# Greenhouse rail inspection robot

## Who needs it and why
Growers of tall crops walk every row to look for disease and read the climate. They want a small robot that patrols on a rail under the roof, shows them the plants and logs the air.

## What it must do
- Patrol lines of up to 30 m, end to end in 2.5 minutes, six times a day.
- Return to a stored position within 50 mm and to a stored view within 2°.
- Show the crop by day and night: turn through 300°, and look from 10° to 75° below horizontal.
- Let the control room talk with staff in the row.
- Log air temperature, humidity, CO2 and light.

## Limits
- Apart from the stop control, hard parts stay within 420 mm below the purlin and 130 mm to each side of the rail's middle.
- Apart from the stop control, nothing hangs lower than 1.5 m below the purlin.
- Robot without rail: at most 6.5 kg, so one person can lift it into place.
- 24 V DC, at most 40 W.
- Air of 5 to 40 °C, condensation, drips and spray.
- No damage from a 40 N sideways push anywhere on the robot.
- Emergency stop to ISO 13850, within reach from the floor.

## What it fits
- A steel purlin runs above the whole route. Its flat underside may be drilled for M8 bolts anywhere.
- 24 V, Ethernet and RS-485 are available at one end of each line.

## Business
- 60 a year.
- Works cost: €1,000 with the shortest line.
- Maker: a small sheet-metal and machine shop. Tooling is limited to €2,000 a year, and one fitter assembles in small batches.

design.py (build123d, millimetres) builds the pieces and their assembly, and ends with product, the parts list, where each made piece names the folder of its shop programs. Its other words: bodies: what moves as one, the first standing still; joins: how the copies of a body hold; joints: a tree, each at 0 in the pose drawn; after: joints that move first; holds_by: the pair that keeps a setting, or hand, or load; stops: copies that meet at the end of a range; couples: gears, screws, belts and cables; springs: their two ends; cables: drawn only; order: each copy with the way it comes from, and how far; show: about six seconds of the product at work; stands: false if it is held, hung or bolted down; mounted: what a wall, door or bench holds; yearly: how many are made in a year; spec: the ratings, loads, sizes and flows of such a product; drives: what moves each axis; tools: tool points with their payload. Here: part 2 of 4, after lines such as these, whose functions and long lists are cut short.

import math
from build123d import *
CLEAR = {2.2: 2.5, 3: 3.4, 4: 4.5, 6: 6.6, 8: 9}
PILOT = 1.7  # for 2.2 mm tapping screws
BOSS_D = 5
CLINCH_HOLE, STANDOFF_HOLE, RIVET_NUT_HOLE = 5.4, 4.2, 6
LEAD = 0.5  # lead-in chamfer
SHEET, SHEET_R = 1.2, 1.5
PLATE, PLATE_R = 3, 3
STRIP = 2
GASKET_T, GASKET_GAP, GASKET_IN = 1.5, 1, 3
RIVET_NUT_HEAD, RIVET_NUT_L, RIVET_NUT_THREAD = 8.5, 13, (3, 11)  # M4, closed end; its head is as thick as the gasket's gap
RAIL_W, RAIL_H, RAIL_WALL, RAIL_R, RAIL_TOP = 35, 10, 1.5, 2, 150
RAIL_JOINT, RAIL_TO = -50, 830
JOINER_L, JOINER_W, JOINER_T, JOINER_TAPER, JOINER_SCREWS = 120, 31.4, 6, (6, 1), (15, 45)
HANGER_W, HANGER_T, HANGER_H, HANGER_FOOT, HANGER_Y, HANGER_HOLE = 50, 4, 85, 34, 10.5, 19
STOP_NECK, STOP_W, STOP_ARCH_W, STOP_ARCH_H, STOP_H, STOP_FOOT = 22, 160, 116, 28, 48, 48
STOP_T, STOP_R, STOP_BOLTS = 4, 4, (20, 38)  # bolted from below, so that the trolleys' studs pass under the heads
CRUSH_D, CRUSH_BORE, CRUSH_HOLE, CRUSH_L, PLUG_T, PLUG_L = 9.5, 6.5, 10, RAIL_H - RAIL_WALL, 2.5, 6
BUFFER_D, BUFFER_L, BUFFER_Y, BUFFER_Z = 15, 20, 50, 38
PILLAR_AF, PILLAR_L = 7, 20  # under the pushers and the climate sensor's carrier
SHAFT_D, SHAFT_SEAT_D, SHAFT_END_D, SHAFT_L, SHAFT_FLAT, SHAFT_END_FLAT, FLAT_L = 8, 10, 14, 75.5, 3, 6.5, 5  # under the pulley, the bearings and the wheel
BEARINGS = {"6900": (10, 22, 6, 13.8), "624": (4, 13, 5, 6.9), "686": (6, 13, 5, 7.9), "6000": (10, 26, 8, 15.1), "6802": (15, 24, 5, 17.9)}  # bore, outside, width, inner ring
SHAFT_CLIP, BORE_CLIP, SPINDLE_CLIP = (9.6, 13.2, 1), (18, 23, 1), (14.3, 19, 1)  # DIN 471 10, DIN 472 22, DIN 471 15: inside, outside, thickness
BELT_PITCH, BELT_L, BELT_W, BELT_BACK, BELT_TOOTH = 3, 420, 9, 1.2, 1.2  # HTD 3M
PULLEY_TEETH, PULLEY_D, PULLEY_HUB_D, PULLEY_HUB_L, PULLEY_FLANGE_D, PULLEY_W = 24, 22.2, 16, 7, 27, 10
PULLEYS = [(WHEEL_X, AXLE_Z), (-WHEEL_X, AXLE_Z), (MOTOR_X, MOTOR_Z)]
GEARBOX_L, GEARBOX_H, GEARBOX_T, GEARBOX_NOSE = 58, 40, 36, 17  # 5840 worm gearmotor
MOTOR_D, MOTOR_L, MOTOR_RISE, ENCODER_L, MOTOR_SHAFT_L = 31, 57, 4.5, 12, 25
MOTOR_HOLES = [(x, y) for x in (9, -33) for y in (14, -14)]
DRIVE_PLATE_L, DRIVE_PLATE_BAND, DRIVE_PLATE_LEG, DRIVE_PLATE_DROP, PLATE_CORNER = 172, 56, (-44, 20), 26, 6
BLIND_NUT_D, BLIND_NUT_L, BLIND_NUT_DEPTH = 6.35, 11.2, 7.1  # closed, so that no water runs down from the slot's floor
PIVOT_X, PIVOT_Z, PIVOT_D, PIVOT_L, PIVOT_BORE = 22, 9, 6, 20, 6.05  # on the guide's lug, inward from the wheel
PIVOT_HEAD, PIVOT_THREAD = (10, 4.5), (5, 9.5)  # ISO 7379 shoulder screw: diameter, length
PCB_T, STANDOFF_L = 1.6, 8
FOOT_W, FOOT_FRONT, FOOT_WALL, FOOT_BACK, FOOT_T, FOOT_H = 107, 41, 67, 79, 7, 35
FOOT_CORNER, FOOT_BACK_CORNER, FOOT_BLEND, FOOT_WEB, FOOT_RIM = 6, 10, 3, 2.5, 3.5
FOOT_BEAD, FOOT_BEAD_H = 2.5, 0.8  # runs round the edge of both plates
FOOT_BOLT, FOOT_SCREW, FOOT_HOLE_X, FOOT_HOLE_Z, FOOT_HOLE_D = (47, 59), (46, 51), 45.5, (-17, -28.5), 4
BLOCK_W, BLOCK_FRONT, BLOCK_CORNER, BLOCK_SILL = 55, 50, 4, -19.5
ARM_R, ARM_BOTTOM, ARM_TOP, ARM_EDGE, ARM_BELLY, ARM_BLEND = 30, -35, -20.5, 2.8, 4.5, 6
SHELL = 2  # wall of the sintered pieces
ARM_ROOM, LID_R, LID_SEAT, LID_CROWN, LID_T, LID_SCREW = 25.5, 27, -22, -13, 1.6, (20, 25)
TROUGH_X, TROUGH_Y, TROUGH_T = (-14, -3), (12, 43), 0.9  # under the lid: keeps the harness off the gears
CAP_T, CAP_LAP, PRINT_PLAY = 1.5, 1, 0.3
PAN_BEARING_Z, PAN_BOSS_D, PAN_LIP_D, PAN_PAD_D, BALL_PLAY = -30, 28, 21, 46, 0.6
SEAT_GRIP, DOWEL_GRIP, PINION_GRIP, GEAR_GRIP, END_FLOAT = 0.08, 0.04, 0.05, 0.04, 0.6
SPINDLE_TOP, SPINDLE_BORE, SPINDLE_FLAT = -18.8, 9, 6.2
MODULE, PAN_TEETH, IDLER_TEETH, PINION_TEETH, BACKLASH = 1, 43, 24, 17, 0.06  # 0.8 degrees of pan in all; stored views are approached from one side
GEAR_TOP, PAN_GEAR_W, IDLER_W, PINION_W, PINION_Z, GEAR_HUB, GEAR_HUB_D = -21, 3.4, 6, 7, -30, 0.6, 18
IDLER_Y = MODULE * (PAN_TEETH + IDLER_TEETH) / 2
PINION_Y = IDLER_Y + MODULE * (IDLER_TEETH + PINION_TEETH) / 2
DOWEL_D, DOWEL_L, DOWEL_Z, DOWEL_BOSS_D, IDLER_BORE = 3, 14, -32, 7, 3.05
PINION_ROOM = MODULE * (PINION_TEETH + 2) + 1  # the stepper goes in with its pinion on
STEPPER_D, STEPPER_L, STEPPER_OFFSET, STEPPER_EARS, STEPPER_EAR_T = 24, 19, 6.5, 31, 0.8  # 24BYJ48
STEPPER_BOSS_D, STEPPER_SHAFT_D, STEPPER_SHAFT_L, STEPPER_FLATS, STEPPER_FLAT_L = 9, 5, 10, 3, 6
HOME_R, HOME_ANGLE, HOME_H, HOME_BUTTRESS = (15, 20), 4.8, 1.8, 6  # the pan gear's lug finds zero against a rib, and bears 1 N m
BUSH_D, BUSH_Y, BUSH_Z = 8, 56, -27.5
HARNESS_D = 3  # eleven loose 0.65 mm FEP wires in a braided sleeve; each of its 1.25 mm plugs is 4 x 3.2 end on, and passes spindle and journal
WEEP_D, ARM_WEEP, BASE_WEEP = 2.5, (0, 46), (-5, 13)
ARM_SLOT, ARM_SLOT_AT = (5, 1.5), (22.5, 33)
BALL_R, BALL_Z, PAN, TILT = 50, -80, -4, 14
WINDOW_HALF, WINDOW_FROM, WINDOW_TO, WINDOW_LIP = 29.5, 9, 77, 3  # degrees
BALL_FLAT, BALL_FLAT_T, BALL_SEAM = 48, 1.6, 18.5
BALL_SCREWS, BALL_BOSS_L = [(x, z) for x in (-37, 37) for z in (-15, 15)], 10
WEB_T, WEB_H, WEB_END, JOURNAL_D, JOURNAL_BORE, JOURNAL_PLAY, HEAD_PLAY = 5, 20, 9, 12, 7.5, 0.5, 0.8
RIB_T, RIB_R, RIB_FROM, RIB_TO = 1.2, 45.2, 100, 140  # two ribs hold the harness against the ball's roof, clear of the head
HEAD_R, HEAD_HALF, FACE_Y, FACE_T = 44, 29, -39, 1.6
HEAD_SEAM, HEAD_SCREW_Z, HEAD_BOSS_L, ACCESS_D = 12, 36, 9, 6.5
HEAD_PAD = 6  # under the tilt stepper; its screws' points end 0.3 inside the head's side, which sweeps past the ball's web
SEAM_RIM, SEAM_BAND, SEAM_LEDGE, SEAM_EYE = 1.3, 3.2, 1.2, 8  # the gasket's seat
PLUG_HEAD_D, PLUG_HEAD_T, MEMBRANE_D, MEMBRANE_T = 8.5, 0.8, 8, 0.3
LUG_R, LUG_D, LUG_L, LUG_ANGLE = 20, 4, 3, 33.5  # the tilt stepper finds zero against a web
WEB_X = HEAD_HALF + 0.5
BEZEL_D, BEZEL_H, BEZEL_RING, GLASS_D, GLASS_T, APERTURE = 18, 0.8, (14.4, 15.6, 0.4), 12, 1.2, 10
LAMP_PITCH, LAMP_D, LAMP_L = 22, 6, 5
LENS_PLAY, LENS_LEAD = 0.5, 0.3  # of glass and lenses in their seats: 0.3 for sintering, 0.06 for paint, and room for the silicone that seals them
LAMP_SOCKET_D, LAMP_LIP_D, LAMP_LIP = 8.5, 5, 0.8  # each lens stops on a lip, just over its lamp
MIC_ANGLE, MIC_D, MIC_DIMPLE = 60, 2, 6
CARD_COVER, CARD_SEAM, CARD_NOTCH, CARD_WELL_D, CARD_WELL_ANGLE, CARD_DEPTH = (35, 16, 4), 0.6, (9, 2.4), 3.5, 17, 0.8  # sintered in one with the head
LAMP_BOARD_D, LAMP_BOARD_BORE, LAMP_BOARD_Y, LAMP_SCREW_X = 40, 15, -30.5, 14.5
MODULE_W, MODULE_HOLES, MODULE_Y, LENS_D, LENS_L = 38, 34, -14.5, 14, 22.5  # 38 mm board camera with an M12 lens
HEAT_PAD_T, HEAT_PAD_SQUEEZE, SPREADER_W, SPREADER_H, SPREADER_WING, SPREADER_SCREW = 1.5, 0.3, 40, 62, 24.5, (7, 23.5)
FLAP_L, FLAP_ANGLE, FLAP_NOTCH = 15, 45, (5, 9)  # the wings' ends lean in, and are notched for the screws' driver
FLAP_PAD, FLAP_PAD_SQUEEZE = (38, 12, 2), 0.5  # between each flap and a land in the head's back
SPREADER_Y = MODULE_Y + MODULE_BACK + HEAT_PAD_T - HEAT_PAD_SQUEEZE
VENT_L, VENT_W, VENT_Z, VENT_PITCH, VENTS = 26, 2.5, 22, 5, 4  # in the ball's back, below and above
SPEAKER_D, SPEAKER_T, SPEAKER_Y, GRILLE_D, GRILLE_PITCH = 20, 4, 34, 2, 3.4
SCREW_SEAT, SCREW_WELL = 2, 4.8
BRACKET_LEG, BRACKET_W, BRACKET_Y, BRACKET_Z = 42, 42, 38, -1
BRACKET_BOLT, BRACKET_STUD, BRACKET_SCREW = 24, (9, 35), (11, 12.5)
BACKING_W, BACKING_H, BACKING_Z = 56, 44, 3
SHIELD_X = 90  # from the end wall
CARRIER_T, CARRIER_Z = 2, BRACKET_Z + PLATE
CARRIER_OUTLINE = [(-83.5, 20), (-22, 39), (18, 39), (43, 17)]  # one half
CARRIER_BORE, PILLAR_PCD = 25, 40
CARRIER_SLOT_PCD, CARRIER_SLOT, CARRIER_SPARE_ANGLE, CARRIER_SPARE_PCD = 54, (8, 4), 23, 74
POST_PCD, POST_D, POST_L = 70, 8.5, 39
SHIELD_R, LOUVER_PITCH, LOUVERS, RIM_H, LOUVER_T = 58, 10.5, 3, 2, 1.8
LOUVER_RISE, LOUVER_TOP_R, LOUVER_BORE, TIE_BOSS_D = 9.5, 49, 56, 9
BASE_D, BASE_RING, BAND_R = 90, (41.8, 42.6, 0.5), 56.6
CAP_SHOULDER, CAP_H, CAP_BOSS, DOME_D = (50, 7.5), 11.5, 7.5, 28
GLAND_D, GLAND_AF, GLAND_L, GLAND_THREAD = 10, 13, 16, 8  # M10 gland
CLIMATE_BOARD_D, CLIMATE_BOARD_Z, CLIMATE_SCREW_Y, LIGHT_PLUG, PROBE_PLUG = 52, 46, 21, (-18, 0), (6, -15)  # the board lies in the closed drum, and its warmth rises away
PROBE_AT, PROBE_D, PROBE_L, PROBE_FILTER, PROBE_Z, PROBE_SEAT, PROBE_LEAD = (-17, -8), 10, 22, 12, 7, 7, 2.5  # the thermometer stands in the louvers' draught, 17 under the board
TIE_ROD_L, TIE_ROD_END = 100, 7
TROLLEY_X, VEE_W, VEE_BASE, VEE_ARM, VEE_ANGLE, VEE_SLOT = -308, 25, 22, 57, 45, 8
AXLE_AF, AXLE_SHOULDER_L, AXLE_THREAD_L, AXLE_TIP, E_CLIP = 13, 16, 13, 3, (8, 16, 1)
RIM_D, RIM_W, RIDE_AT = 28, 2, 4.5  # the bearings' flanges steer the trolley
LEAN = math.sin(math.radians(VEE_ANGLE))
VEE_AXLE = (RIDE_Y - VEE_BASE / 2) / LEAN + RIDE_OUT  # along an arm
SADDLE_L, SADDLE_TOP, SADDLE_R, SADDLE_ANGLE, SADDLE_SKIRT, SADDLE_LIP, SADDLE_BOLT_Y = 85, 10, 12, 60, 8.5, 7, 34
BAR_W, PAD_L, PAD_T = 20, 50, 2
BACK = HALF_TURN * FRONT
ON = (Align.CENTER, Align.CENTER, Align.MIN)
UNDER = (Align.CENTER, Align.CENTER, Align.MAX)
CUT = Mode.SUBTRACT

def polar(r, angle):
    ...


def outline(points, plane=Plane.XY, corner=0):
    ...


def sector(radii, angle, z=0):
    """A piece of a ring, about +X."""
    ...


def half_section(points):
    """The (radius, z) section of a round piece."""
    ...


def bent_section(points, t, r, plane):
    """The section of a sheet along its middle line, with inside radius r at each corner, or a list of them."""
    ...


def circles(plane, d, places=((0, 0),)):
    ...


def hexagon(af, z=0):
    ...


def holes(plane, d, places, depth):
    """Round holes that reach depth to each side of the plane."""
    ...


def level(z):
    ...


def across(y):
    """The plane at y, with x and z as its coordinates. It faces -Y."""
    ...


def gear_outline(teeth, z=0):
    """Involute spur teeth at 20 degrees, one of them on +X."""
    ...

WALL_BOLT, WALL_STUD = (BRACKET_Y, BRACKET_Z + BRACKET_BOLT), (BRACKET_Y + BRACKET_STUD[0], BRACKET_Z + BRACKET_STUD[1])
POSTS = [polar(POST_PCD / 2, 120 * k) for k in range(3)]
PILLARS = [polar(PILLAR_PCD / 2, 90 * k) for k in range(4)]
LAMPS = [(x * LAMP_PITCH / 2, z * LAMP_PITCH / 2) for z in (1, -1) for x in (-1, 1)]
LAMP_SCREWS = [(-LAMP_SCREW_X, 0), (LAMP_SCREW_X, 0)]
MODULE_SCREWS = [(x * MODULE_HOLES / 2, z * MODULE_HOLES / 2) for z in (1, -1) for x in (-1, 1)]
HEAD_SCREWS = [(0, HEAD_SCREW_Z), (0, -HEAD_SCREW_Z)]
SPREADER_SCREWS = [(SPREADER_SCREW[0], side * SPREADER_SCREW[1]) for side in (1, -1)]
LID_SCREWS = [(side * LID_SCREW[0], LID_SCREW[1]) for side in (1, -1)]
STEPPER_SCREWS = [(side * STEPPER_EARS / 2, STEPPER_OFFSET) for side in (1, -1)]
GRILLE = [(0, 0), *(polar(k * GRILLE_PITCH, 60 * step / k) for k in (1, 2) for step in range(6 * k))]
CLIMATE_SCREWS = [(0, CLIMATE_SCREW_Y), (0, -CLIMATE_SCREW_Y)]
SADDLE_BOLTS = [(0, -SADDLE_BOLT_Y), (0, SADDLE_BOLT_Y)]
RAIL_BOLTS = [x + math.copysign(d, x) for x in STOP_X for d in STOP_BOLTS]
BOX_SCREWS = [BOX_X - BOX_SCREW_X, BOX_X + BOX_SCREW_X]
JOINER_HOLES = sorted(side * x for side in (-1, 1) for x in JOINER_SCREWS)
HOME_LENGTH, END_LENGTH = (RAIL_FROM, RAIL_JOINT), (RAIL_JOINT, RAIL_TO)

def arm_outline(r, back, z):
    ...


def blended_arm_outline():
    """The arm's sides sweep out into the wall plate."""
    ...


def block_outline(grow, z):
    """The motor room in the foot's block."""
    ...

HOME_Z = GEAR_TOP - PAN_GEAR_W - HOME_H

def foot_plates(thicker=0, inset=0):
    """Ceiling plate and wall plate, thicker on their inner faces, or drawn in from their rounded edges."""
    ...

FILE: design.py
def make_camera_foot():
    """Ceiling plate, wall plate, motor block, and the hollow arm that holds the pan bearing and gears."""
    floor, seat = ARM_BOTTOM + SHELL, BEARINGS["6802"]
    with BuildPart() as foot:
        add(foot_plates(FOOT_BEAD_H))
        add(foot_plates(2 * FOOT_BEAD_H, FOOT_BEAD), mode=CUT)
        add(foot_plates())
        with BuildPart() as arm:
            extrude(blended_arm_outline(), ARM_TOP - ARM_BOTTOM, dir=(0, 0, 1))
            for k, r in ((0, ARM_BELLY), (-1, ARM_EDGE)):
                fillet([e for e in arm.faces().sort_by(Axis.Z)[k].edges() if e.bounding_box().min.Y < FOOT_WALL], r)
        with BuildSketch(level(ARM_TOP - 1)):
            with Locations((0, BLOCK_FRONT)):
                RectangleRounded(BLOCK_W, FOOT_BACK - BLOCK_FRONT - 1, BLOCK_CORNER, align=(Align.CENTER, Align.MIN))
        extrude(amount=-ARM_TOP)
        # the wall plate is hollow from behind
        with BuildSketch(across(FOOT_WALL + FOOT_WEB)):
            with Locations(*((side * (FOOT_W / 2 - FOOT_RIM + ARM_R) / 2, -(FOOT_H + FOOT_T) / 2) for side in (1, -1))):
                RectangleRounded(FOOT_W / 2 - FOOT_RIM - ARM_R, FOOT_H - FOOT_T - 2 * FOOT_WEB, FOOT_BLEND)
        extrude(amount=FOOT_WALL - FOOT_BACK, mode=CUT)
        holes(across(FOOT_WALL), FOOT_HOLE_D, [(side * FOOT_HOLE_X, z) for side in (1, -1) for z in FOOT_HOLE_Z], FOOT_WEB + 1)
        holes(Plane.XY, CLEAR[3], [(side * x, y) for side in (1, -1) for x, y in (FOOT_BOLT, FOOT_SCREW)], FOOT_T + 1)
        holes(level(-FOOT_T), 4, [(side * FOOT_SCREW[0], FOOT_SCREW[1]) for side in (1, -1)], 4)
        # gear room, motor room and the seats of lid and cap
        extrude(arm_outline(ARM_ROOM, BLOCK_FRONT + 2 * SHELL, floor), BLOCK_SILL - floor, mode=CUT)
        extrude(arm_outline(LID_R + PRINT_PLAY, BLOCK_FRONT, LID_SEAT), LID_CROWN - LID_SEAT, mode=CUT)
        extrude(circles(level(BLOCK_SILL), PINION_ROOM + 2 * SHELL, [(0, PINION_Y)]), -BLOCK_SILL)
        extrude(block_outline(0, floor), -floor, mode=CUT)
        extrude(block_outline(CAP_LAP, -CAP_T), CAP_T, mode=CUT)
        # pan bearing seat and homing rib
        extrude(circles(level(floor), PAN_PAD_D), BALL_Z + BALL_FLAT + BALL_PLAY + SHELL - floor)
        extrude(circles(level(floor), PAN_BOSS_D), PAN_BEARING_Z + seat[2] - floor)
        extrude(sector((PAN_BOSS_D / 2 - 1, ARM_ROOM + 1), HOME_ANGLE, floor).rotate(Axis.Z, -90), PAN_BEARING_Z + seat[2] - floor)
        with Locations((0, 1 - PAN_BOSS_D / 2, floor)):
            Box(HOME_BUTTRESS, ARM_ROOM - PAN_BOSS_D / 2 + 2, HOME_Z - LEAD - floor, align=(Align.CENTER, Align.MAX, Align.MIN))
        top, rim = BALL_FLAT + BALL_PLAY, BALL_R + BALL_PLAY
        with BuildSketch(Plane.XZ):
            with Locations((0, BALL_Z)):
                Circle(rim)
                Rectangle(rim, top, align=Align.MIN, mode=Mode.INTERSECT)
        revolve(axis=Axis.Z, mode=CUT)
        mouth, bore = PAN_BEARING_Z + seat[2], (seat[1] - SEAT_GRIP) / 2
        revolve(half_section([(0, ARM_BOTTOM), (PAN_LIP_D / 2, ARM_BOTTOM), (PAN_LIP_D / 2, PAN_BEARING_Z), (bore, PAN_BEARING_Z), (bore, mouth - LEAD), (bore + LEAD, mouth), (0, mouth)]), Axis.Z, mode=CUT)
        # posts for idler, lid and stepper, the lead's entry and a weep hole
        extrude(circles(level(floor), DOWEL_BOSS_D, [(0, IDLER_Y)]), GEAR_TOP - IDLER_W - floor)
        extrude(circles(level(DOWEL_Z), DOWEL_D - DOWEL_GRIP, [(0, IDLER_Y)]), IDLER_W, mode=CUT)
        for places, height in ((LID_SCREWS, LID_SEAT), ([(x, PINION_Y + y) for x, y in STEPPER_SCREWS], GEAR_TOP)):
            extrude(circles(level(floor), BOSS_D + 1, places), height - floor)
            extrude(circles(level(height), PILOT, places), -7, mode=CUT)
        holes(Plane.YZ.offset(-ARM_R), BUSH_D, [(BUSH_Y, BUSH_Z)], ARM_R - ARM_ROOM + 0.2)
        holes(level(floor), WEEP_D, [ARM_WEEP], SHELL)
        with BuildSketch(level(floor)):
            with Locations(ARM_SLOT_AT):
                SlotOverall(*ARM_SLOT)
        extrude(amount=-SHELL, mode=CUT)
    return foot.part


def make_motor_cap():
    # Closes the foot's motor room
    with BuildPart() as cap:
        extrude(block_outline(CAP_LAP - PRINT_PLAY, 0), CAP_T)
    return cap.part


LID_HEAD_Z = LID_SEAT + SCREW_SEAT


def make_arm_lid():
    # The crowned top of the arm
    inner = LID_R - SHELL
    with BuildPart() as lid:
        with BuildSketch(Plane.XZ) as half:
            with BuildLine():
                TangentArc((0, LID_CROWN), (LID_R, ARM_TOP), tangent=(1, 0))
                Polyline((LID_R, ARM_TOP), (LID_R, LID_SEAT), (inner, LID_SEAT), (inner, LID_SEAT + 0.7))
                TangentArc((0, LID_CROWN - LID_T), (inner, LID_SEAT + 0.7), tangent=(1, 0))
                Line((0, LID_CROWN - LID_T), (0, LID_CROWN))
            make_face()
        revolve(axis=Axis((0, 0, 0), (0, 0, -1)), revolution_arc=180)
        extrude(lid.faces().filter_by(Plane.XZ), BLOCK_FRONT - PRINT_PLAY, dir=(0, 1, 0))
        extrude(circles(level(LID_SEAT), BOSS_D + 2, LID_SCREWS), 3.5)
        extrude(circles(level(LID_HEAD_Z), SCREW_WELL, LID_SCREWS), 6, mode=CUT)
        holes(level(LID_SEAT), CLEAR[2.2], LID_SCREWS, 6)
        extrude(circles(level(GEAR_TOP + END_FLOAT), DOWEL_BOSS_D, [(0, IDLER_Y)]), LID_CROWN - 1 - GEAR_TOP - END_FLOAT)
        extrude(circles(level(GEAR_TOP), DOWEL_D + PRINT_PLAY, [(0, IDLER_Y)]), DOWEL_Z + DOWEL_L + 1 - GEAR_TOP, mode=CUT)
        (edge, web), low, high = TROUGH_X, GEAR_TOP + END_FLOAT, LID_CROWN - 1
        trough = [(edge, low), (web, low), (web, high), (web - RIB_T, high), (web - RIB_T, low + TROUGH_T), (edge, low + TROUGH_T)]
        extrude(outline(trough, across(TROUGH_Y[0])), TROUGH_Y[1] - TROUGH_Y[0], dir=(0, 1, 0))
        holes(level(ARM_TOP), PINION_ROOM + 2 * (SHELL + PRINT_PLAY), [(0, PINION_Y)], -ARM_TOP)
    return lid.part


KEY_D, KEY_FLATS = BEARINGS["6802"][0] - GEAR_GRIP, 2 * SPINDLE_FLAT - GEAR_GRIP


def spindle_key():
    """The pan gear is pressed on the spindle, and turns the ball by its two flats."""
    with BuildSketch() as sketch:
        Circle(KEY_D / 2)
        Rectangle(KEY_FLATS, PAN_LIP_D, mode=Mode.INTERSECT)
    return sketch.sketch


def make_pan_gear():
    with BuildPart() as gear:
        extrude(gear_outline(PAN_TEETH, HOME_H), PAN_GEAR_W)
        extrude(circles(level(HOME_H), GEAR_HUB_D), -GEAR_HUB)
        extrude(sector(HOME_R, HOME_ANGLE), HOME_H)
        extrude(spindle_key(), PAN_GEAR_W + HOME_H, mode=CUT)
        with Locations((0, 0, HOME_H - GEAR_HUB)):
            Cone(KEY_FLATS / 2 + LEAD, KEY_FLATS / 2, LEAD, align=ON, mode=CUT)
    return gear.part


def make_idler_gear():
    with BuildPart() as gear:
        extrude(gear_outline(IDLER_TEETH), IDLER_W)
        Hole(IDLER_BORE / 2)
    return gear.part


def stepper_key(grip=0):
    with BuildSketch() as sketch:
        Circle(STEPPER_SHAFT_D / 2)
        Rectangle(STEPPER_SHAFT_D, STEPPER_FLATS - grip, mode=Mode.INTERSECT)
    return sketch.sketch


PINION_RECESS_D = 5.5  # for the round part of the shaft, on whose shoulder the pinion stops
PINION_RECESS = PINION_Z + PINION_W - GEAR_TOP + STEPPER_SHAFT_L - STEPPER_FLAT_L


def make_pan_pinion():
    with BuildPart() as gear:
        extrude(gear_outline(PINION_TEETH), PINION_W)
        extrude(stepper_key(PINION_GRIP), PINION_W, mode=CUT)
        holes(level(PINION_W), PINION_RECESS_D, [(0, 0)], PINION_RECESS)
    return gear.part


def globe(r, back=None):
    """Half the section of a ball about Y, from its front pole to the plane y = back."""
    with BuildSketch() as sketch:
        Circle(r)
        with Locations((0, -r)):
            Rectangle(r, r + (r if back is None else back), align=Align.MIN, mode=Mode.INTERSECT)
    return sketch.sketch


def window_fan():
    """What the camera's cone of view sweeps from the ball's centre as it tilts."""
    swing, (ahead, out) = (WINDOW_TO - WINDOW_FROM) / 2, polar(1, WINDOW_HALF)
    end = [Vector(*polar(out, angle), ahead).rotate(Axis.X, -swing) for angle in range(0, 181, 15)]
    side = [Vector(-out, 0, ahead).rotate(Axis.X, swing * k / 5) for k in range(-4, 5)]
    rays = [*end, *side, *(ray.rotate(Axis.Z, 180) for ray in end + side)]
    with BuildPart() as fan:
        for depth in (BALL_R / 4, BALL_R + SHELL):
            with BuildSketch(Plane.XZ.rotated((WINDOW_FROM + swing, 0, 0)).offset(depth)):
                with BuildLine():
                    Spline(*((depth * ray.X / ray.Z, depth * ray.Y / ray.Z) for ray in rays), periodic=True)
                make_face()
        loft(ruled=True)
    return fan.part


def window_lip():
    """The thick belt along the window, which closes the gap to the head."""
    half, inner = WINDOW_HALF + WINDOW_LIP, HEAD_R + HEAD_PLAY
    with BuildPart() as lip:
        wedge = [polar(r, side * half - 90) for r, side in ((inner / 2, -1), (2 * BALL_R, -1), (2 * BALL_R, 1), (inner / 2, 1))]
        revolve(outline(wedge, Plane.XY.rotated((WINDOW_FROM - half, 0, 0))), Axis.X, WINDOW_TO - WINDOW_FROM + 2 * half)
        revolve(globe(inner), Axis.Y, mode=CUT)
        extrude(circles(Plane.XZ, 2 * inner - HEAD_PLAY), -BALL_R, mode=CUT)  # the head goes in from behind
    return lip.part


def harness_way(radii, y, angles):
    """A piece of a ring about Y, over the head toward its journal."""
    with BuildPart() as piece:
        revolve(outline([(r, side) for r, side in ((radii[0], y[0]), (radii[1], y[0]), (radii[1], y[1]), (radii[0], y[1]))], Plane.XY.rotated((0, -angles[0], 0))), Axis((0, 0, 0), (0, -1, 0)), angles[1] - angles[0])
    return piece.part


HARNESS_ROOF = BALL_R - SHELL - 0.1


def make_ball():
    """The white shell, with its window, the hollow pan spindle and the two tilt seats."""
    spindle, shoulder, clip = BEARINGS["6802"][0] / 2, BEARINGS["6802"][3] / 2, SPINDLE_CLIP[0] / 2
    bearing, groove, tip, bore = PAN_BEARING_Z - BALL_Z, GEAR_TOP - BALL_Z, SPINDLE_TOP - BALL_Z, SPINDLE_BORE / 2
    with BuildPart() as ball:
        revolve(globe(BALL_R, BALL_SEAM), Axis.Y)
        split(bisect_by=level(BALL_FLAT), keep=Keep.BOTTOM)
        with BuildPart(mode=CUT):
            revolve(globe(BALL_R - SHELL, BALL_SEAM + 1), Axis.Y)
            split(bisect_by=level(BALL_FLAT - BALL_FLAT_T), keep=Keep.BOTTOM)
            add(window_lip(), mode=CUT)
            # tilt seats and screw bosses
            for side in (1, -1):
                with Locations((side * (WEB_X + WEB_T / 2), WEB_END, 0)):
                    Box(WEB_T, 2 * BALL_R, WEB_H, align=(Align.CENTER, Align.MAX, Align.CENTER), mode=CUT)
            with BuildSketch(across(BALL_SEAM + 1)):
                for x, z in BALL_SCREWS:
                    SlotCenterPoint((1.1 * x, 1.1 * z), (x, z), BOSS_D + 1)
            extrude(amount=BALL_BOSS_L + 1, mode=CUT)
            for side in (1, -1):
                add(harness_way((RIB_R, BALL_R), (side * HARNESS_D / 2, side * (HARNESS_D / 2 + RIB_T)), (RIB_FROM, RIB_TO)), mode=CUT)
        add(window_fan(), mode=CUT)
        with BuildSketch(Plane.YZ.offset(-WEB_X)):
            with Locations((WEB_END / 2, 0)):
                SlotCenterToCenter(WEB_END, JOURNAL_D + JOURNAL_PLAY)
        extrude(amount=-WEB_T, mode=CUT)
        with Locations((WEB_X, -STEPPER_SHAFT_D / 2, 0)):
            Box(WEB_T, 2 * WEB_END, STEPPER_FLATS, align=(Align.MIN, Align.MIN, Align.CENTER), mode=CUT)
        extrude(circles(across(BALL_SEAM), PILOT, BALL_SCREWS), 7, mode=CUT)
        # spindle
        revolve(half_section([(0, BALL_FLAT), (shoulder, BALL_FLAT), (shoulder, bearing), (spindle, bearing), (spindle, groove), (clip, groove), (clip, groove + 1.1),
                              (spindle, groove + 1.1), (spindle, tip - 0.3), (spindle - 0.3, tip), (0, tip)]), Axis.Z)
        with Locations(*((0, side * (SPINDLE_FLAT + spindle / 2), bearing + BEARINGS["6802"][2]) for side in (1, -1))):
            Box(3 * spindle, spindle, tip, align=ON, mode=CUT)
        mouth = BALL_FLAT - BALL_FLAT_T
        revolve(half_section([(0, mouth - 1), (bore + 2, mouth - 1), (bore + 2, mouth), (bore, mouth + 2), (bore, tip - 1), (bore + 1, tip), (0, tip)]), Axis.Z, mode=CUT)
        add(harness_way((HEAD_R, HARNESS_ROOF), (-HARNESS_D / 2, HARNESS_D / 2), (90, RIB_TO)), mode=CUT)
    return ball.part


def make_ball_back():
    # Closes the ball, with a grille for the speaker and vents that draw air past the head; its two tongues shut the tilt seats
    with BuildPart() as back:
        revolve(globe(BALL_R), Axis.Y)
        with BuildPart(mode=CUT):
            revolve(globe(BALL_R - SHELL), Axis.Y)
            extrude(circles(Plane.XZ, SCREW_WELL + 3, BALL_SCREWS), -BALL_R, mode=CUT)
            for side in (1, -1):
                with Locations((side * (WEB_X + WEB_T / 2), 0, 0)):
                    Box(WEB_T - 1, 2 * BALL_R, WEB_H / 2, mode=CUT)
        split(bisect_by=across(BALL_SEAM), keep=Keep.BOTTOM)
        for side, start, height in ((-1, (JOURNAL_D + JOURNAL_PLAY) / 2, WEB_H / 2), (1, STEPPER_SHAFT_D / 2, STEPPER_FLATS - JOURNAL_PLAY)):
            with Locations((side * (WEB_X + WEB_T / 2), start, 0)):
                Box(WEB_T - 1, BALL_SEAM - start, height, align=(Align.CENTER, Align.MIN, Align.CENTER))
        holes(Plane.XZ.rotated((TILT, 0, 0)).offset(-BALL_R), GRILLE_D, GRILLE, 2 * SHELL)
        with BuildSketch(Plane.XZ):
            with Locations(*((0, side * (VENT_Z + k * VENT_PITCH)) for side in (1, -1) for k in range(VENTS))):
                SlotOverall(VENT_L, VENT_W)
        extrude(amount=-BALL_R, mode=CUT)
        holes(Plane.XZ, CLEAR[2.2], BALL_SCREWS, BALL_R)
        extrude(circles(across(BALL_SEAM + SCREW_SEAT), SCREW_WELL, BALL_SCREWS), -BALL_R, mode=CUT)
    return back.part


def seam_outline(plane, inset, band=0, eye=0):
    """The head's outline at its seam, drawn in by inset; or a band inside that, with eyes round the two screws."""
    r = math.sqrt(HEAD_R**2 - HEAD_SEAM**2) - inset
    with BuildSketch(plane) as sketch:
        Circle(r)
        Rectangle(2 * (HEAD_HALF - inset), 2 * HEAD_R, mode=Mode.INTERSECT)
        if band:
            with BuildSketch(mode=CUT):
                Circle(r - band)
                Rectangle(2 * (HEAD_HALF - inset - band), 2 * HEAD_R, mode=Mode.INTERSECT)
            with Locations(*HEAD_SCREWS):
                Circle(eye / 2)
                Circle(CLEAR[2.2] / 2, mode=CUT)
    return sketch.sketch


def head_gasket_outline():
    return seam_outline(Plane.XY, SEAM_RIM + 0.2, SEAM_BAND - 0.4, SEAM_EYE - 1)


def make_head_gasket():
    # Squeezed by a third when the rims of the two shells meet
    with BuildPart() as gasket:
        extrude(head_gasket_outline(), GASKET_T)
    return gasket.part


def flap(side):
    """The outer face of a wing's flap, in the spreader's frame: x across it, y from the knee to its tip."""
    rise, inward = polar(1, FLAP_ANGLE)
    return Plane(origin=(0, side * SPREADER_H / 2, SPREADER_WING), x_dir=(-side, 0, 0), z_dir=(0, side * rise, inward))


SPREADER = Pos(0, SPREADER_Y, 0) * BACK

FLAP_PADS = [SPREADER * Location(flap(side)) * Pos(0, FLAP_L / 2, 0) for side in (1, -1)]


def make_heat_spreader():
    # Takes the camera module's heat through a pad. Its flaps pass it through two more pads into the head's back, and its black wings radiate the rest
    base, wing, shift = SHEET / 2, (SPREADER_H - SHEET) / 2, SHEET / 2 * math.tan(math.radians(FLAP_ANGLE / 2))
    rise, inward = polar(FLAP_L - shift, FLAP_ANGLE)
    half = [(wing, base), (wing, SPREADER_WING - shift), (wing - inward, SPREADER_WING - shift + rise)]
    with BuildPart() as spreader:
        extrude(bent_section([*((-y, z) for y, z in half[::-1]), *half], SHEET, SHEET_R, Plane.YZ), SPREADER_W / 2, both=True)
        holes(Plane.XY, CLEAR[2.2], [(-x, z) for x, z in SPREADER_SCREWS], SHEET)
        for side in (1, -1):
            with BuildSketch(flap(side)):
                with Locations((side * SPREADER_SCREW[0], FLAP_L)):
                    SlotOverall(2 * FLAP_NOTCH[1], FLAP_NOTCH[0], rotation=90)
            extrude(amount=-SHEET, mode=CUT)
    return spreader.part


MIC = Plane(origin=(0, *polar(HEAD_R, 180 + MIC_ANGLE)), x_dir=(1, 0, 0), z_dir=(0, *polar(1, MIC_ANGLE)))  # faces inward
EARS = [(y, x) for x, y in STEPPER_SCREWS]


def make_head():
    """The black tilting ball with the face; it holds lamps, camera module and tilt stepper. It is sealed, and breathes through the microphone's membrane."""
    wall = HEAD_HALF - SHELL
    with BuildPart() as head:
        revolve(globe(HEAD_R, HEAD_SEAM), Axis.Y)
        Box(2 * HEAD_HALF, -2 * FACE_Y, 3 * HEAD_R, mode=Mode.INTERSECT)
        with BuildPart(mode=CUT):
            revolve(globe(HEAD_R - SHELL, HEAD_SEAM + 1), Axis.Y)
            Box(2 * wall, -2 * (FACE_Y + FACE_T), 3 * HEAD_R, mode=Mode.INTERSECT)
            # posts, bosses and the stepper's pad
            extrude(circles(across(MODULE_Y), BOSS_D, MODULE_SCREWS), HEAD_R, mode=CUT)
            extrude(circles(across(LAMP_BOARD_Y - PCB_T), BOSS_D, LAMP_SCREWS), HEAD_R, mode=CUT)
            extrude(circles(across(SPREADER_Y), BOSS_D, SPREADER_SCREWS), HEAD_R, mode=CUT)
            extrude(circles(across(FACE_Y + LAMP_L + LAMP_LIP), LAMP_SOCKET_D, LAMPS), LAMP_L + LAMP_LIP, mode=CUT)
            extrude(circles(MIC, MEMBRANE_D + 1), SHELL + 1, mode=CUT)
            with BuildSketch(across(HEAD_SEAM + 1)):
                for x, z in HEAD_SCREWS:
                    SlotCenterPoint((x, 1.15 * z), (x, z), BOSS_D + 1)
            extrude(amount=HEAD_BOSS_L + 1, mode=CUT)
            with Locations((HEAD_HALF - HEAD_PAD, STEPPER_OFFSET, 0)):
                Box(HEAD_PAD, STEPPER_D + 2, STEPPER_EARS + 8, align=(Align.MIN, Align.CENTER, Align.CENTER), mode=CUT)
        extrude(seam_outline(across(HEAD_SEAM), SEAM_RIM, SEAM_BAND, SEAM_EYE), SEAM_LEDGE)
        extrude(circles(across(FACE_Y), BEZEL_D), BEZEL_H)
        chamfer(head.faces().sort_by(Axis.Y)[0].edges(), LEAD)
        holes(across(FACE_Y), APERTURE, [(0, 0)], 2 * FACE_T)
        holes(across(FACE_Y), LAMP_LIP_D, LAMPS, LAMP_L + LAMP_LIP)
        for y, d, places, depth in ((FACE_Y - BEZEL_H, GLASS_D + LENS_PLAY, [(0, 0)], GLASS_T), (FACE_Y, LAMP_D + LENS_PLAY, LAMPS, LAMP_L)):
            holes(across(y), d, places, depth)
            with Locations(*(Pos(x, y, z) * BACK for x, z in places)):
                Cone(d / 2 + LENS_LEAD, d / 2, LENS_LEAD, align=ON, mode=CUT)
        with BuildSketch(across(FACE_Y - BEZEL_H)):
            Circle(BEZEL_RING[1] / 2)
            Circle(BEZEL_RING[0] / 2, mode=CUT)
        extrude(amount=-BEZEL_RING[2], mode=CUT)
        holes(MIC, MIC_D, [(0, 0)], 2 * SHELL)
        with Locations(MIC):
            Cone(MIC_DIMPLE / 2, MIC_D / 2, 1, align=ON, mode=CUT)
        # the card cover's seam, finger notch and two screw wells
        with BuildPart(mode=CUT):
            with BuildSketch(MIC.offset(-1)):
                RectangleRounded(*CARD_COVER)
                offset(amount=-CARD_SEAM, mode=CUT)
                with Locations((0, -CARD_COVER[1] / 2)):
                    SlotOverall(*CARD_NOTCH)
            extrude(amount=HEAD_R / 4)
            for side in (1, -1):
                with Locations(Location(MIC) * Pos(0, 0, HEAD_R) * Rot(0, side * CARD_WELL_ANGLE, 0)):
                    Cylinder(CARD_WELL_D / 2, HEAD_R + 1, align=UNDER)
            revolve(globe(HEAD_R - CARD_DEPTH), Axis.Y, mode=CUT)
        # journal, homing lug, pilots, and holes for the driver
        extrude(circles(Plane.YZ.offset(-HEAD_HALF), LUG_D, [polar(LUG_R, 180 + LUG_ANGLE)]), -LUG_L)
        extrude(circles(Plane.YZ.offset(-HEAD_HALF), JOURNAL_D), HEAD_HALF - WEB_X - WEB_T)
        holes(Plane.YZ.offset(-HEAD_HALF), JOURNAL_BORE, [(0, 0)], 2 * WEB_T)
        holes(Plane.YZ.offset(-HEAD_HALF), ACCESS_D, EARS, SHELL)
        holes(Plane.YZ.offset(-HEAD_HALF), PLUG_HEAD_D + PRINT_PLAY, EARS, PLUG_HEAD_T)
        holes(Plane.YZ.offset(HEAD_HALF), STEPPER_BOSS_D + 0.3, [(0, 0)], HEAD_PAD)
        extrude(circles(Plane.YZ.offset(HEAD_HALF - HEAD_PAD), PILOT, EARS), HEAD_PAD, mode=CUT)
        extrude(circles(across(MODULE_Y), PILOT, MODULE_SCREWS), 7, mode=CUT)
        extrude(circles(across(SPREADER_Y), PILOT, SPREADER_SCREWS), 7, mode=CUT)
        extrude(circles(across(LAMP_BOARD_Y - PCB_T), PILOT, LAMP_SCREWS), 5.5, mode=CUT)
        extrude(circles(across(HEAD_SEAM), PILOT, HEAD_SCREWS), 7.5, mode=CUT)
    return head.part


def make_head_back():
    # Closes the head, seats the speaker, and squeezes the flaps' pads with two flat lands
    with BuildPart() as back:
        revolve(globe(HEAD_R), Axis.Y)
        Box(2 * HEAD_HALF, 3 * HEAD_R, 3 * HEAD_R, mode=Mode.INTERSECT)
        with BuildPart(mode=CUT):
            revolve(globe(HEAD_R - SHELL), Axis.Y)
            Box(2 * (HEAD_HALF - SHELL), 3 * HEAD_R, 3 * HEAD_R, mode=Mode.INTERSECT)
            extrude(circles(Plane.XZ, SCREW_WELL + 3, HEAD_SCREWS), -HEAD_R, mode=CUT)
            extrude(circles(across(SPEAKER_Y), SPEAKER_D + 4), -HEAD_R, mode=CUT)
            for place in FLAP_PADS:
                split(bisect_by=Plane(place).offset(FLAP_PAD[2] - FLAP_PAD_SQUEEZE), keep=Keep.BOTTOM)
        split(bisect_by=across(HEAD_SEAM), keep=Keep.BOTTOM)
        extrude(seam_outline(across(HEAD_SEAM), SEAM_RIM, SEAM_BAND, SEAM_EYE), -GASKET_GAP - SEAM_LEDGE)
        extrude(seam_outline(across(HEAD_SEAM), SEAM_RIM), -GASKET_GAP, mode=CUT)
        holes(across(SPEAKER_Y), SPEAKER_D + PRINT_PLAY, [(0, 0)], SPEAKER_T)
        holes(across(SPEAKER_Y), SPEAKER_D - 3, [(0, 0)], HEAD_R - SHELL - 1 - SPEAKER_Y)
        holes(across(HEAD_R), GRILLE_D, GRILLE, 2 * SHELL)
        holes(Plane.XZ, CLEAR[2.2], HEAD_SCREWS, HEAD_R)
        extrude(circles(across(HEAD_SEAM + GASKET_GAP + SCREW_SEAT), SCREW_WELL, HEAD_SCREWS), -HEAD_R, mode=CUT)
    return back.part


# ---------------------------------------------------------------- climate sensor

def make_sensor_bracket():
    with BuildPart() as bracket:
        extrude(bent_section([(PLATE / 2, BRACKET_LEG), (PLATE / 2, PLATE / 2), (BRACKET_LEG, PLATE / 2)], PLATE, PLATE_R, Plane.XZ), BRACKET_W / 2, both=True)
        holes(Plane.YZ, CLEAR[8], [(0, BRACKET_BOLT)], PLATE)
        holes(Plane.YZ, CLEAR[4], [BRACKET_STUD], PLATE)
        holes(Plane.XY, CLEAR[8], [(BRACKET_BOLT, 0)], PLATE)
        holes(Plane.XY, CLEAR[3], [(BRACKET_SCREW[0], side * BRACKET_SCREW[1]) for side in (1, -1)], PLATE)
    return bracket.part


def backing_outline():
    with BuildSketch() as sketch:
        RectangleRounded(BACKING_W, BACKING_H, PLATE_CORNER, align=(Align.CENTER, Align.MIN))
        with Locations((0, WALL_BOLT[1] - BACKING_Z)):
            Circle(CLEAR[8] / 2, mode=CUT)
    return sketch.sketch


def make_backing_plate():
    # Spreads the bracket bolt's pull over the thin end wall
    with BuildPart() as plate:
        extrude(backing_outline(), PLATE)
    return plate.part


def carrier_outline():
    with BuildSketch() as sketch:
        Polygon(*((x, -y) for x, y in CARRIER_OUTLINE), *CARRIER_OUTLINE[::-1], align=None)
        fillet(sketch.vertices(), 2)
        Circle(CARRIER_BORE / 2, mode=CUT)
        with Locations(*POSTS, *PILLARS):
            Circle(CLEAR[4] / 2, mode=CUT)
        with PolarLocations(CARRIER_SLOT_PCD / 2, 2, start_angle=-45, angular_range=180):
            SlotOverall(*CARRIER_SLOT, mode=CUT)
        with Locations(*(polar(CARRIER_SPARE_PCD / 2, side * angle) for side in (1, -1) for angle in (CARRIER_SPARE_ANGLE, 120 - CARRIER_SPARE_ANGLE / 2, 120 + 1.5 * CARRIER_SPARE_ANGLE))):
            Circle(CLEAR[3] / 2, mode=CUT)
        with Locations((BRACKET_BOLT - SHIELD_X, 0)):
            Circle(CLEAR[8] / 2, mode=CUT)
        with Locations(*((BRACKET_SCREW[0] - SHIELD_X, side * BRACKET_SCREW[1]) for side in (1, -1))):
            Circle(CLEAR[3] / 2, mode=CUT)
    return sketch.sketch


def make_carrier():
    with BuildPart() as carrier:
        extrude(carrier_outline(), CARRIER_T)
    return carrier.part


def make_post():
    with BuildPart() as post:
        Cylinder(POST_D / 2, POST_L, align=ON)
        Hole(CLEAR[4] / 2)
    return post.part


def make_shield_base():
    with BuildPart() as base:
        Cylinder(BASE_D / 2, LOUVER_RISE, align=ON)
        fillet(base.edges().sort_by(Axis.Z)[0], 1.5)
        extrude(circles(level(SHELL), BASE_D - 2 * SHELL), LOUVER_RISE, mode=CUT)
        extrude(circles(level(SHELL), TIE_BOSS_D, POSTS), LOUVER_RISE - SHELL)
        extrude(circles(level(SHELL), BOSS_D + 1, CLIMATE_SCREWS), CLIMATE_BOARD_Z - SHELL)
        holes(level(CLIMATE_BOARD_Z), PILOT, CLIMATE_SCREWS, 7)
        holes(Plane.XY, CLEAR[4], POSTS, LOUVER_RISE)
        holes(Plane.XY, GLAND_D + PRINT_PLAY, [(0, 0)], SHELL)
        holes(Plane.XY, WEEP_D, [BASE_WEEP], SHELL)
        with BuildSketch():
            Circle(BASE_RING[1])
            Circle(BASE_RING[0], mode=CUT)
        extrude(amount=BASE_RING[2], mode=CUT)
        # the probe's socket, slotted for its lead
        extrude(circles(level(SHELL), PROBE_D + 2 * SHELL, [PROBE_AT]), PROBE_Z + PROBE_SEAT - SHELL)
        extrude(circles(level(PROBE_Z), PROBE_D + PRINT_PLAY, [PROBE_AT]), PROBE_SEAT, mode=CUT)
        with Locations((PROBE_AT[0] - PROBE_LEAD, PROBE_AT[1], SHELL)):
            Box(PROBE_D, PROBE_LEAD + LEAD, PROBE_Z + PROBE_SEAT - SHELL, align=(Align.MIN, Align.CENTER, Align.MIN), mode=CUT)
    return base.part


def louver_section():
    top, rim = LOUVER_RISE + LOUVER_T, SHIELD_R - LOUVER_T
    with BuildSketch(Plane.XZ) as sketch:
        Polygon((rim, 0), (SHIELD_R, 0), (SHIELD_R, RIM_H), (LOUVER_TOP_R, top), (LOUVER_BORE / 2, top), (LOUVER_BORE / 2, LOUVER_RISE), (LOUVER_TOP_R - 0.8, LOUVER_RISE), (rim, RIM_H - 0.8), align=None)
        fillet(sketch.vertices().group_by(Axis.Y)[0], 0.7)
    return sketch.sketch


def make_louver():
    with BuildPart() as louver:
        revolve(louver_section(), Axis.Z)
        extrude(circles(level(LOUVER_RISE), TIE_BOSS_D, POSTS), LOUVER_PITCH)
        holes(Plane.XY, CLEAR[4], POSTS, 2 * LOUVER_PITCH)
    return louver.part


def make_louver_drum():
    """The fourth louver with the closed band above it."""
    inner, top = BAND_R - LOUVER_T, 2 * LOUVER_PITCH
    with BuildPart() as drum:
        revolve(louver_section(), Axis.Z)
        revolve(half_section([(inner, RIM_H + 1), (BAND_R, RIM_H + 1), (BAND_R, LOUVER_PITCH), (SHIELD_R - 0.5, LOUVER_PITCH), (SHIELD_R, LOUVER_PITCH + 0.5), (SHIELD_R, LOUVER_PITCH + RIM_H),
                              (BAND_R, LOUVER_PITCH + RIM_H + 1.5), (BAND_R, top), (inner, top)]), Axis.Z)
        extrude(circles(level(LOUVER_RISE), TIE_BOSS_D, POSTS), top - CAP_BOSS - LOUVER_RISE)
        holes(Plane.XY, CLEAR[4], POSTS, top)
    return drum.part


def make_shield_cap():
    (shoulder, rise), spigot, seat = CAP_SHOULDER, BAND_R - LOUVER_T - PRINT_PLAY, DOME_D / 2 + SHELL
    with BuildPart() as cap:
        revolve(half_section([(spigot, -2), (spigot, 0), (SHIELD_R - 0.5, 0), (SHIELD_R, 0.5), (SHIELD_R, RIM_H), (shoulder, rise), (seat, CAP_H), (DOME_D / 2 - 3, CAP_H), (DOME_D / 2 - 3, CAP_H - SHELL),
                              (seat, CAP_H - SHELL), (shoulder - 0.7, rise - SHELL), (spigot - LOUVER_T, 3), (spigot - LOUVER_T, -2)]), Axis.Z)
        extrude(circles(level(-CAP_BOSS), TIE_BOSS_D + 1, POSTS), CAP_BOSS + rise + 1)
        extrude(circles(level(-CAP_BOSS), 5, POSTS), 9.5, mode=CUT)  # for M4 heat-set inserts
    return cap.part


# ---------------------------------------------------------------- trolley and rail

def vee_arm(side):
    """The inner face of an arm: x across it, y up it from the root."""
    return Plane(origin=(0, side * VEE_BASE / 2, PLATE), x_dir=(side, 0, 0), z_dir=(0, -side * LEAN, LEAN))


def make_trolley_frame():
    """Its two wheels close to 29 mm over the 35 mm rail; its weight and their flanges keep it there. It can swing 45 degrees fore and aft before it meets the rail."""
    shift = PLATE / 2 * math.tan(math.radians(VEE_ANGLE / 2))
    root, reach = VEE_BASE / 2 + shift, (VEE_ARM + shift) * LEAN
    with BuildPart() as frame:
        extrude(bent_section([(-root - reach, PLATE / 2 + reach), (-root, PLATE / 2), (root, PLATE / 2), (root + reach, PLATE / 2 + reach)], PLATE, PLATE_R, Plane.YZ), VEE_W / 2, both=True)
        holes(Plane.XY, CLEAR[6], [(0, 0)], PLATE)
        with BuildSketch(vee_arm(1), vee_arm(-1)):
            with Locations((0, VEE_AXLE + VEE_SLOT / 2)):
                SlotCenterToCenter(VEE_SLOT, CLEAR[6], rotation=90)
        extrude(amount=-PLATE, mode=CUT)
    return frame.part


AXLE_RELIEF = (4.6, 2)  # diameter, width


def make_trolley_axle():
    bore, _, width, _ = BEARINGS["6000"]
    groove, tip, clip_w = AXLE_SHOULDER_L + width, AXLE_SHOULDER_L + width + AXLE_TIP, E_CLIP[2] + 0.05
    with BuildPart() as axle:
        extrude(hexagon(AXLE_AF), AXLE_SHOULDER_L)
        revolve(half_section([(0, -AXLE_THREAD_L), (2.3, -AXLE_THREAD_L), (3, 0.7 - AXLE_THREAD_L), (3, -AXLE_RELIEF[1]), (AXLE_RELIEF[0] / 2, -AXLE_RELIEF[1]), (AXLE_RELIEF[0] / 2, 0), (bore / 2, 0),
                              (bore / 2, groove), (E_CLIP[0] / 2, groove), (E_CLIP[0] / 2, groove + clip_w), (bore / 2, groove + clip_w),
                              (bore / 2, tip - LEAD), (bore / 2 - LEAD, tip), (0, tip)]), Axis.Z)
    return axle.part


def clamp_bar_outline():
    with BuildSketch() as sketch:
        RectangleRounded(BAR_W, SADDLE_L, 2)
        Circle(6 / 2, mode=CUT)
        with Locations(*SADDLE_BOLTS):
            Circle(CLEAR[4] / 2, mode=CUT)
    return sketch.sketch


def make_clamp_bar():
    with BuildPart() as bar:
        extrude(clamp_bar_outline(), STRIP)
    return bar.part


def clamp_pad_outline():
    with BuildSketch() as sketch:
        RectangleRounded(BAR_W, PAD_L, 1)
    return sketch.sketch


def make_clamp_pad():
    # Presses the cables on the saddle
    with BuildPart() as pad:
        extrude(clamp_pad_outline(), PAD_T)
    return pad.part


def make_saddle():
    """The arch over which the cables hang, with a lip turned in along each skirt. Its top lies at z = 0."""
    tangent = (SADDLE_R + SHEET / 2) * math.tan(math.radians(SADDLE_ANGLE / 2))
    knee = Vector(SADDLE_TOP / 2 + tangent, -SHEET / 2)
    hem = knee + polar(tangent + SADDLE_SKIRT + SHEET_R + SHEET / 2, -SADDLE_ANGLE)
    half = [knee, hem, hem + polar(SADDLE_LIP - SHEET / 2, -SADDLE_ANGLE - 90)]
    with BuildPart() as saddle:
        extrude(bent_section([*((-p.X, p.Y) for p in half[::-1]), *half], SHEET, [SHEET_R, SADDLE_R, SADDLE_R, SHEET_R], Plane.XZ), SADDLE_L / 2, both=True)
        holes(Plane.XY, CLEAR[4], SADDLE_BOLTS, SHEET)
    return saddle.part


def rail_holes(length):
    """Along that length: the bolts of stop and junction box, and the joiner's screws."""
    return ([x for x in places if length[0] < x < length[1]] for places in (RAIL_BOLTS + BOX_SCREWS, [RAIL_JOINT + x for x in JOINER_HOLES]))


def add_rail(length):
    """Its top lies at z = 0."""
    bolts, screws = rail_holes(length)
    with BuildSketch(Plane.YZ.offset(length[0])) as section:
        with Locations((0, -RAIL_H / 2)):
            RectangleRounded(RAIL_W, RAIL_H, RAIL_R)
            RectangleRounded(RAIL_W - 2 * RAIL_WALL, RAIL_H - 2 * RAIL_WALL, RAIL_R - RAIL_WALL, mode=CUT)
    extrude(section.sketch, length[1] - length[0])
    for z, d, places in ((0, CLEAR[6], bolts), (-RAIL_H, CRUSH_HOLE, bolts), (-RAIL_H, CLEAR[4], screws)):
        holes(level(z), d, [(x, 0) for x in places], RAIL_WALL)


def make_rail():
    with BuildPart() as rail:
        add_rail(HOME_LENGTH)
    return rail.part


def make_end_rail():
    with BuildPart() as rail:
        add_rail(END_LENGTH)
    return rail.part


def joiner_outline():
    (run, taper), x, y = JOINER_TAPER, JOINER_L / 2, JOINER_W / 2
    half = [(x, y - taper), (x - run, y), (run - x, y), (-x, y - taper)]
    return outline([*half, *((-x, -y) for x, y in half)])


def make_rail_joiner():
    # Inside both tube ends. Button heads draw it down from below, and pass between the keepers
    with BuildPart() as joiner:
        extrude(joiner_outline(), JOINER_T)
        holes(Plane.XY, 4, [(x, 0) for x in JOINER_HOLES], JOINER_T)
    return joiner.part


def make_crush_sleeve():
    # Keeps a bolt from flattening the rail
    with BuildPart() as sleeve:
        Cylinder(CRUSH_D / 2, CRUSH_L, align=ON)
        Hole(CRUSH_BORE / 2)
    return sleeve.part


def make_hanger():
    # Stands on the rail's far edge, clear of the wheels, and bolts under a roof purlin
    top = HANGER_H - HANGER_T / 2
    with BuildPart() as hanger:
        extrude(bent_section([(0, 0), (0, top), (HANGER_FOOT - HANGER_T / 2, top)], HANGER_T, HANGER_T, Plane.YZ), HANGER_W / 2, both=True)
        holes(level(top), CLEAR[8], [(0, HANGER_HOLE)], HANGER_T)
    return hanger.part


def stop_face(plane):
    """The end stop's cross bar, with a flag for the end sensor on each side of the trolley's arch."""
    with BuildSketch(plane) as sketch:
        Rectangle(STOP_W, STOP_H, align=(Align.CENTER, Align.MIN))
        fillet(sketch.vertices(), PLATE)
        with Locations(*((side * (STOP_ARCH_W + STOP_NECK) / 4, 0) for side in (1, -1))):
            RectangleRounded((STOP_ARCH_W - STOP_NECK) / 2, 2 * STOP_ARCH_H, PLATE, mode=CUT)
        Rectangle(STOP_NECK, 2 * (STOP_T + STOP_R), mode=CUT)
        with Locations((BUFFER_Y, BUFFER_Z), (-BUFFER_Y, BUFFER_Z)):
            Circle(CLEAR[4] / 2, mode=CUT)
    return sketch.sketch


def make_end_stop():
    with BuildPart() as stop:
        extrude(stop_face(Plane.YZ), STOP_T, dir=(1, 0, 0))
        extrude(bent_section([(STOP_T / 2, STOP_ARCH_H / 2), (STOP_T / 2, STOP_T / 2), (STOP_FOOT, STOP_T / 2)], STOP_T, STOP_R, Plane.XZ), STOP_NECK / 2, both=True)
        holes(Plane.XY, CLEAR[6], [(x, 0) for x in STOP_BOLTS], STOP_T)
    return stop.part


# ---------------------------------------------------------------- standard parts

HEXAGONS = {3: (5.5, 2.4, 2), 4: (7, 3.2, 2.8), 6: (10, 5.2, 4), 8: (13, 6.8, 5.3), 10: (16, 5, 6.4)}  # across flats, nut, bolt head
PAN_HEADS = {2.2: (4.2, 1.8), 3: (5.6, 2.4), 4: (8, 3.1)}
LOCK_NUTS = {3: (5.2, 4), 4: (6.6, 5), 6: (9.4, 7)}  # collar, height
WASHERS = {4: (4.3, 9, 0.8), 6: (6.4, 12, 1.6), 8: (8.4, 16, 1.6)}


def add_hexagon(af, height):
    """A hexagon with its corners turned off."""
    extrude(hexagon(af), height)
    revolve(half_section([(0, 0), (af / 2, 0), (0.6 * af, 0.06 * af), (0.6 * af, height - 0.06 * af), (af / 2, height), (0, height)]), Axis.Z, mode=Mode.INTERSECT)


def add_shank(d, length, pointed=False):
    tip, taper = (0.1 * d, 0.8 * d) if pointed else (0.39 * d, 0.12 * d)
    revolve(half_section([(0, 0), (d / 2, 0), (d / 2, taper - length), (tip, -length), (0, -length)]), Axis.Z)


def make_pan_screw(d, length):
    across_head, height = PAN_HEADS[d]
    with BuildPart() as screw:
        Cylinder(across_head / 2, height, align=ON)
        fillet(screw.edges().sort_by(Axis.Z)[-1], 0.55 * height)
        add_shank(d, length, pointed=d == 2.2)
        with BuildSketch(level(height)):
            Rectangle(d, d / 4)
            Rectangle(d / 4, d)
        extrude(amount=-0.6 * height, mode=CUT)
    return screw.part


def make_cap_screw(length):
    with BuildPart() as screw:
        Cylinder(7 / 2, 4, align=ON)
        chamfer(screw.edges().sort_by(Axis.Z)[-1], 0.35)
        add_shank(4, length)
        extrude(hexagon(3, 4), -2.2, mode=CUT)
    return screw.part


def make_pivot_screw():
    """Its shoulder seats at z = 0."""
    with BuildPart() as screw:
        extrude(circles(level(PIVOT_L), PIVOT_HEAD[0]), PIVOT_HEAD[1])
        chamfer(screw.edges().sort_by(Axis.Z)[-1], LEAD)
        Cylinder(PIVOT_D / 2, PIVOT_L, align=ON)
        add_shank(*PIVOT_THREAD)
        extrude(hexagon(3, PIVOT_L + PIVOT_HEAD[1]), -2.5, mode=CUT)
    return screw.part


def make_button_screw(length):
    with BuildPart() as screw:
        revolve(half_section([(0, 0), (3.8, 0), (3.8, 0.33), (3.45, 0.88), (1.55, 2.2), (0, 2.2)]), Axis.Z)
        add_shank(4, length)
        extrude(hexagon(2.5, 2.2), -1.3, mode=CUT)
    return screw.part


def make_bolt(d, length):
    with BuildPart() as bolt:
        add_hexagon(HEXAGONS[d][0], HEXAGONS[d][2])
        add_shank(d, length)
    return bolt.part


SET_SCREW_L = 5


def make_set_screw():
    with BuildPart() as screw:
        add_shank(4, SET_SCREW_L)
        extrude(hexagon(2), -2, mode=CUT)
    return screw.part


def make_nut(d):
    with BuildPart() as nut:
        add_hexagon(*HEXAGONS[d][:2])
        Hole(d / 2)
    return nut.part


def make_lock_nut(d):
    collar, height = LOCK_NUTS[d]
    with BuildPart() as nut:
        add_hexagon(*HEXAGONS[d][:2])
        Cylinder(collar / 2, height, align=ON)
        chamfer(nut.edges().sort_by(Axis.Z)[-1], d / 8)
        Hole(d / 2)
    return nut.part


def make_ring(bore, outside, height):
    """A washer, a shim, a standoff, a bearing's inner ring or a shaft seal."""
    with BuildPart() as ring:
        Cylinder(outside / 2, height, align=ON)
        Hole(bore / 2)
    return ring.part


def make_inner_ring(name):
    bore, _, width, inner = BEARINGS[name]
    return make_ring(bore, inner, width)


def make_outer_ring(name, flanged=False):
    _, outside, width, inner = BEARINGS[name]
    with BuildPart() as ring:
        Cylinder(outside / 2, width, align=ON)
        chamfer(ring.edges().filter_by(GeomType.CIRCLE), 0.3)
        if flanged:
            Cylinder(RIM_D / 2, RIM_W, align=ON)
        Hole(inner / 2 + 0.2)
    return ring.part


def make_clip(inside, outside, t, gap, lugs=None):
    with BuildPart() as clip:
        with BuildSketch():
            Circle(outside / 2)
            Circle(inside / 2, mode=CUT)
            if lugs:
                height, eye = lugs
                root, width = (inside if height > 0 else outside) / 2, eye + 1.4
                with BuildSketch():
                    Circle(max(root, root + height))
                    Circle(min(root, root + height), mode=CUT)
                    Rectangle(outside, gap + 2 * width, align=(Align.MIN, Align.CENTER), mode=Mode.INTERSECT)
                y = (gap + width) / 2
                with Locations(*((math.sqrt((root + 0.55 * height) ** 2 - y**2), side * y) for side in (1, -1))):
                    Circle(eye / 2, mode=CUT)
            Rectangle(outside, gap, align=(Align.MIN, Align.CENTER), mode=CUT)
        extrude(amount=t)
    return clip.part


def make_clinch_nut():
    with BuildPart() as nut:
        Cylinder(7.9 / 2, 2, align=ON)
        Cylinder(CLINCH_HOLE / 2, 0.9, align=UNDER)
        Cylinder(BLIND_NUT_D / 2, BLIND_NUT_L, align=ON)
        holes(Plane.XY, 4, [(0, 0)], BLIND_NUT_DEPTH)
    return nut.part


def make_rivet_nut():
    # The bulge that grips behind the sheet is left off
    with BuildPart() as nut:
        Cylinder(RIVET_NUT_HEAD / 2, GASKET_GAP, align=ON)
        Cylinder(RIVET_NUT_HOLE / 2, RIVET_NUT_L, align=UNDER)
        for d, depth in zip((CLEAR[4], 4), RIVET_NUT_THREAD):
            holes(Plane.XY, d, [(0, 0)], depth)
    return nut.part


def make_stud(d, length):
    with BuildPart() as stud:
        Cylinder(d / 2, length, align=ON)
        chamfer(stud.edges().sort_by(Axis.Z)[-1], 0.11 * d)
    return stud.part


def make_insert(d, length):
    with BuildPart() as insert:
        Cylinder((d + 1) / 2, length, align=UNDER)
        Hole(d / 2)
    return insert.part


def make_tie_rod():
    with BuildPart() as rod:
        add_shank(4, TIE_ROD_L)
    return rod.part


def make_dowel(d, length):
    with BuildPart() as dowel:
        Cylinder(d / 2, length, align=ON)
        chamfer(dowel.edges().filter_by(GeomType.CIRCLE), d / 10)
    return dowel.part


def make_pillar():
    with BuildPart() as pillar:
        add_hexagon(PILLAR_AF, PILLAR_L)
        Hole(4 / 2)
    return pillar.part


# ---------------------------------------------------------------- bought units

def make_gearmotor():
    """Its mounting face lies at z = 0, about the output shaft."""
    back = GEARBOX_NOSE - GEARBOX_L
    with BuildPart() as motor:
        with Locations((GEARBOX_NOSE, 0, 0)):
            Box(GEARBOX_L, GEARBOX_H, GEARBOX_T, align=(Align.MAX, Align.CENTER, Align.MAX))
        fillet(motor.edges().filter_by(Axis.Z), 4)
        axis = [(MOTOR_RISE, -GEARBOX_T / 2)]
        extrude(circles(Plane.YZ.offset(back + 4), MOTOR_D - 1, axis), -4 - MOTOR_L - ENCODER_L)
        extrude(circles(Plane.YZ.offset(back), MOTOR_D, axis), -MOTOR_L)
        holes(Plane.XY, 4, MOTOR_HOLES, 9)
        holes(Plane.XY, SHAFT_D + 0.1, [(0, 0)], GEARBOX_T / 2)
    return motor.part


def make_motor_shaft():
    with BuildPart() as shaft:
        extrude(circles(level(-GEARBOX_T / 2), SHAFT_D), GEARBOX_T / 2 + MOTOR_SHAFT_L)
        chamfer(shaft.edges().sort_by(Axis.Z)[-1], LEAD)
        with Locations((0, SHAFT_FLAT, PLATE)):
            Box(SHAFT_D, SHAFT_D, MOTOR_SHAFT_L, align=(Align.CENTER, Align.MIN, Align.MIN), mode=CUT)
    return shaft.part

def make_pulley():
    with BuildPart() as pulley:
        Cylinder(PULLEY_HUB_D / 2, PULLEY_HUB_L, align=ON)
        for z in (PULLEY_HUB_L, PULLEY_HUB_L + 1 + PULLEY_W):
            extrude(circles(level(z), PULLEY_FLANGE_D), 1)
        with BuildSketch(level(PULLEY_HUB_L + 1)):
            Circle(PULLEY_D / 2)
            with PolarLocations(PULLEY_D / 2 - 0.3, PULLEY_TEETH):
                Circle(BELT_TOOTH - 0.3, mode=CUT)
        extrude(amount=PULLEY_W)
        Hole(SHAFT_D / 2)
        holes(across(PULLEY_HUB_D / 2), 4, [(0, PULLEY_HUB_L / 2)], PULLEY_HUB_D / 2)
    return pulley.part


def make_belt():
    # Its teeth are drawn on the free runs only
    corners = [Vector(*p) for p in PULLEYS]
    with BuildPart() as belt:
        with BuildSketch():
            Polygon(*PULLEYS, align=None)
            offset(amount=PULLEY_D / 2 + BELT_BACK)
            with BuildSketch(mode=CUT):
                Polygon(*PULLEYS, align=None)
                offset(amount=PULLEY_D / 2)
            for a, b in zip(corners, corners[1:] + corners[:1]):
                way = (b - a).normalized()
                start = a + Vector(way.Y, -way.X) * (PULLEY_D / 2 - 0.3)
                with Locations(*(start + way * BELT_PITCH * k for k in range(3, int((b - a).length / BELT_PITCH) - 2))):
                    Circle(BELT_TOOTH - 0.3)
        extrude(amount=BELT_W)
    return belt.part
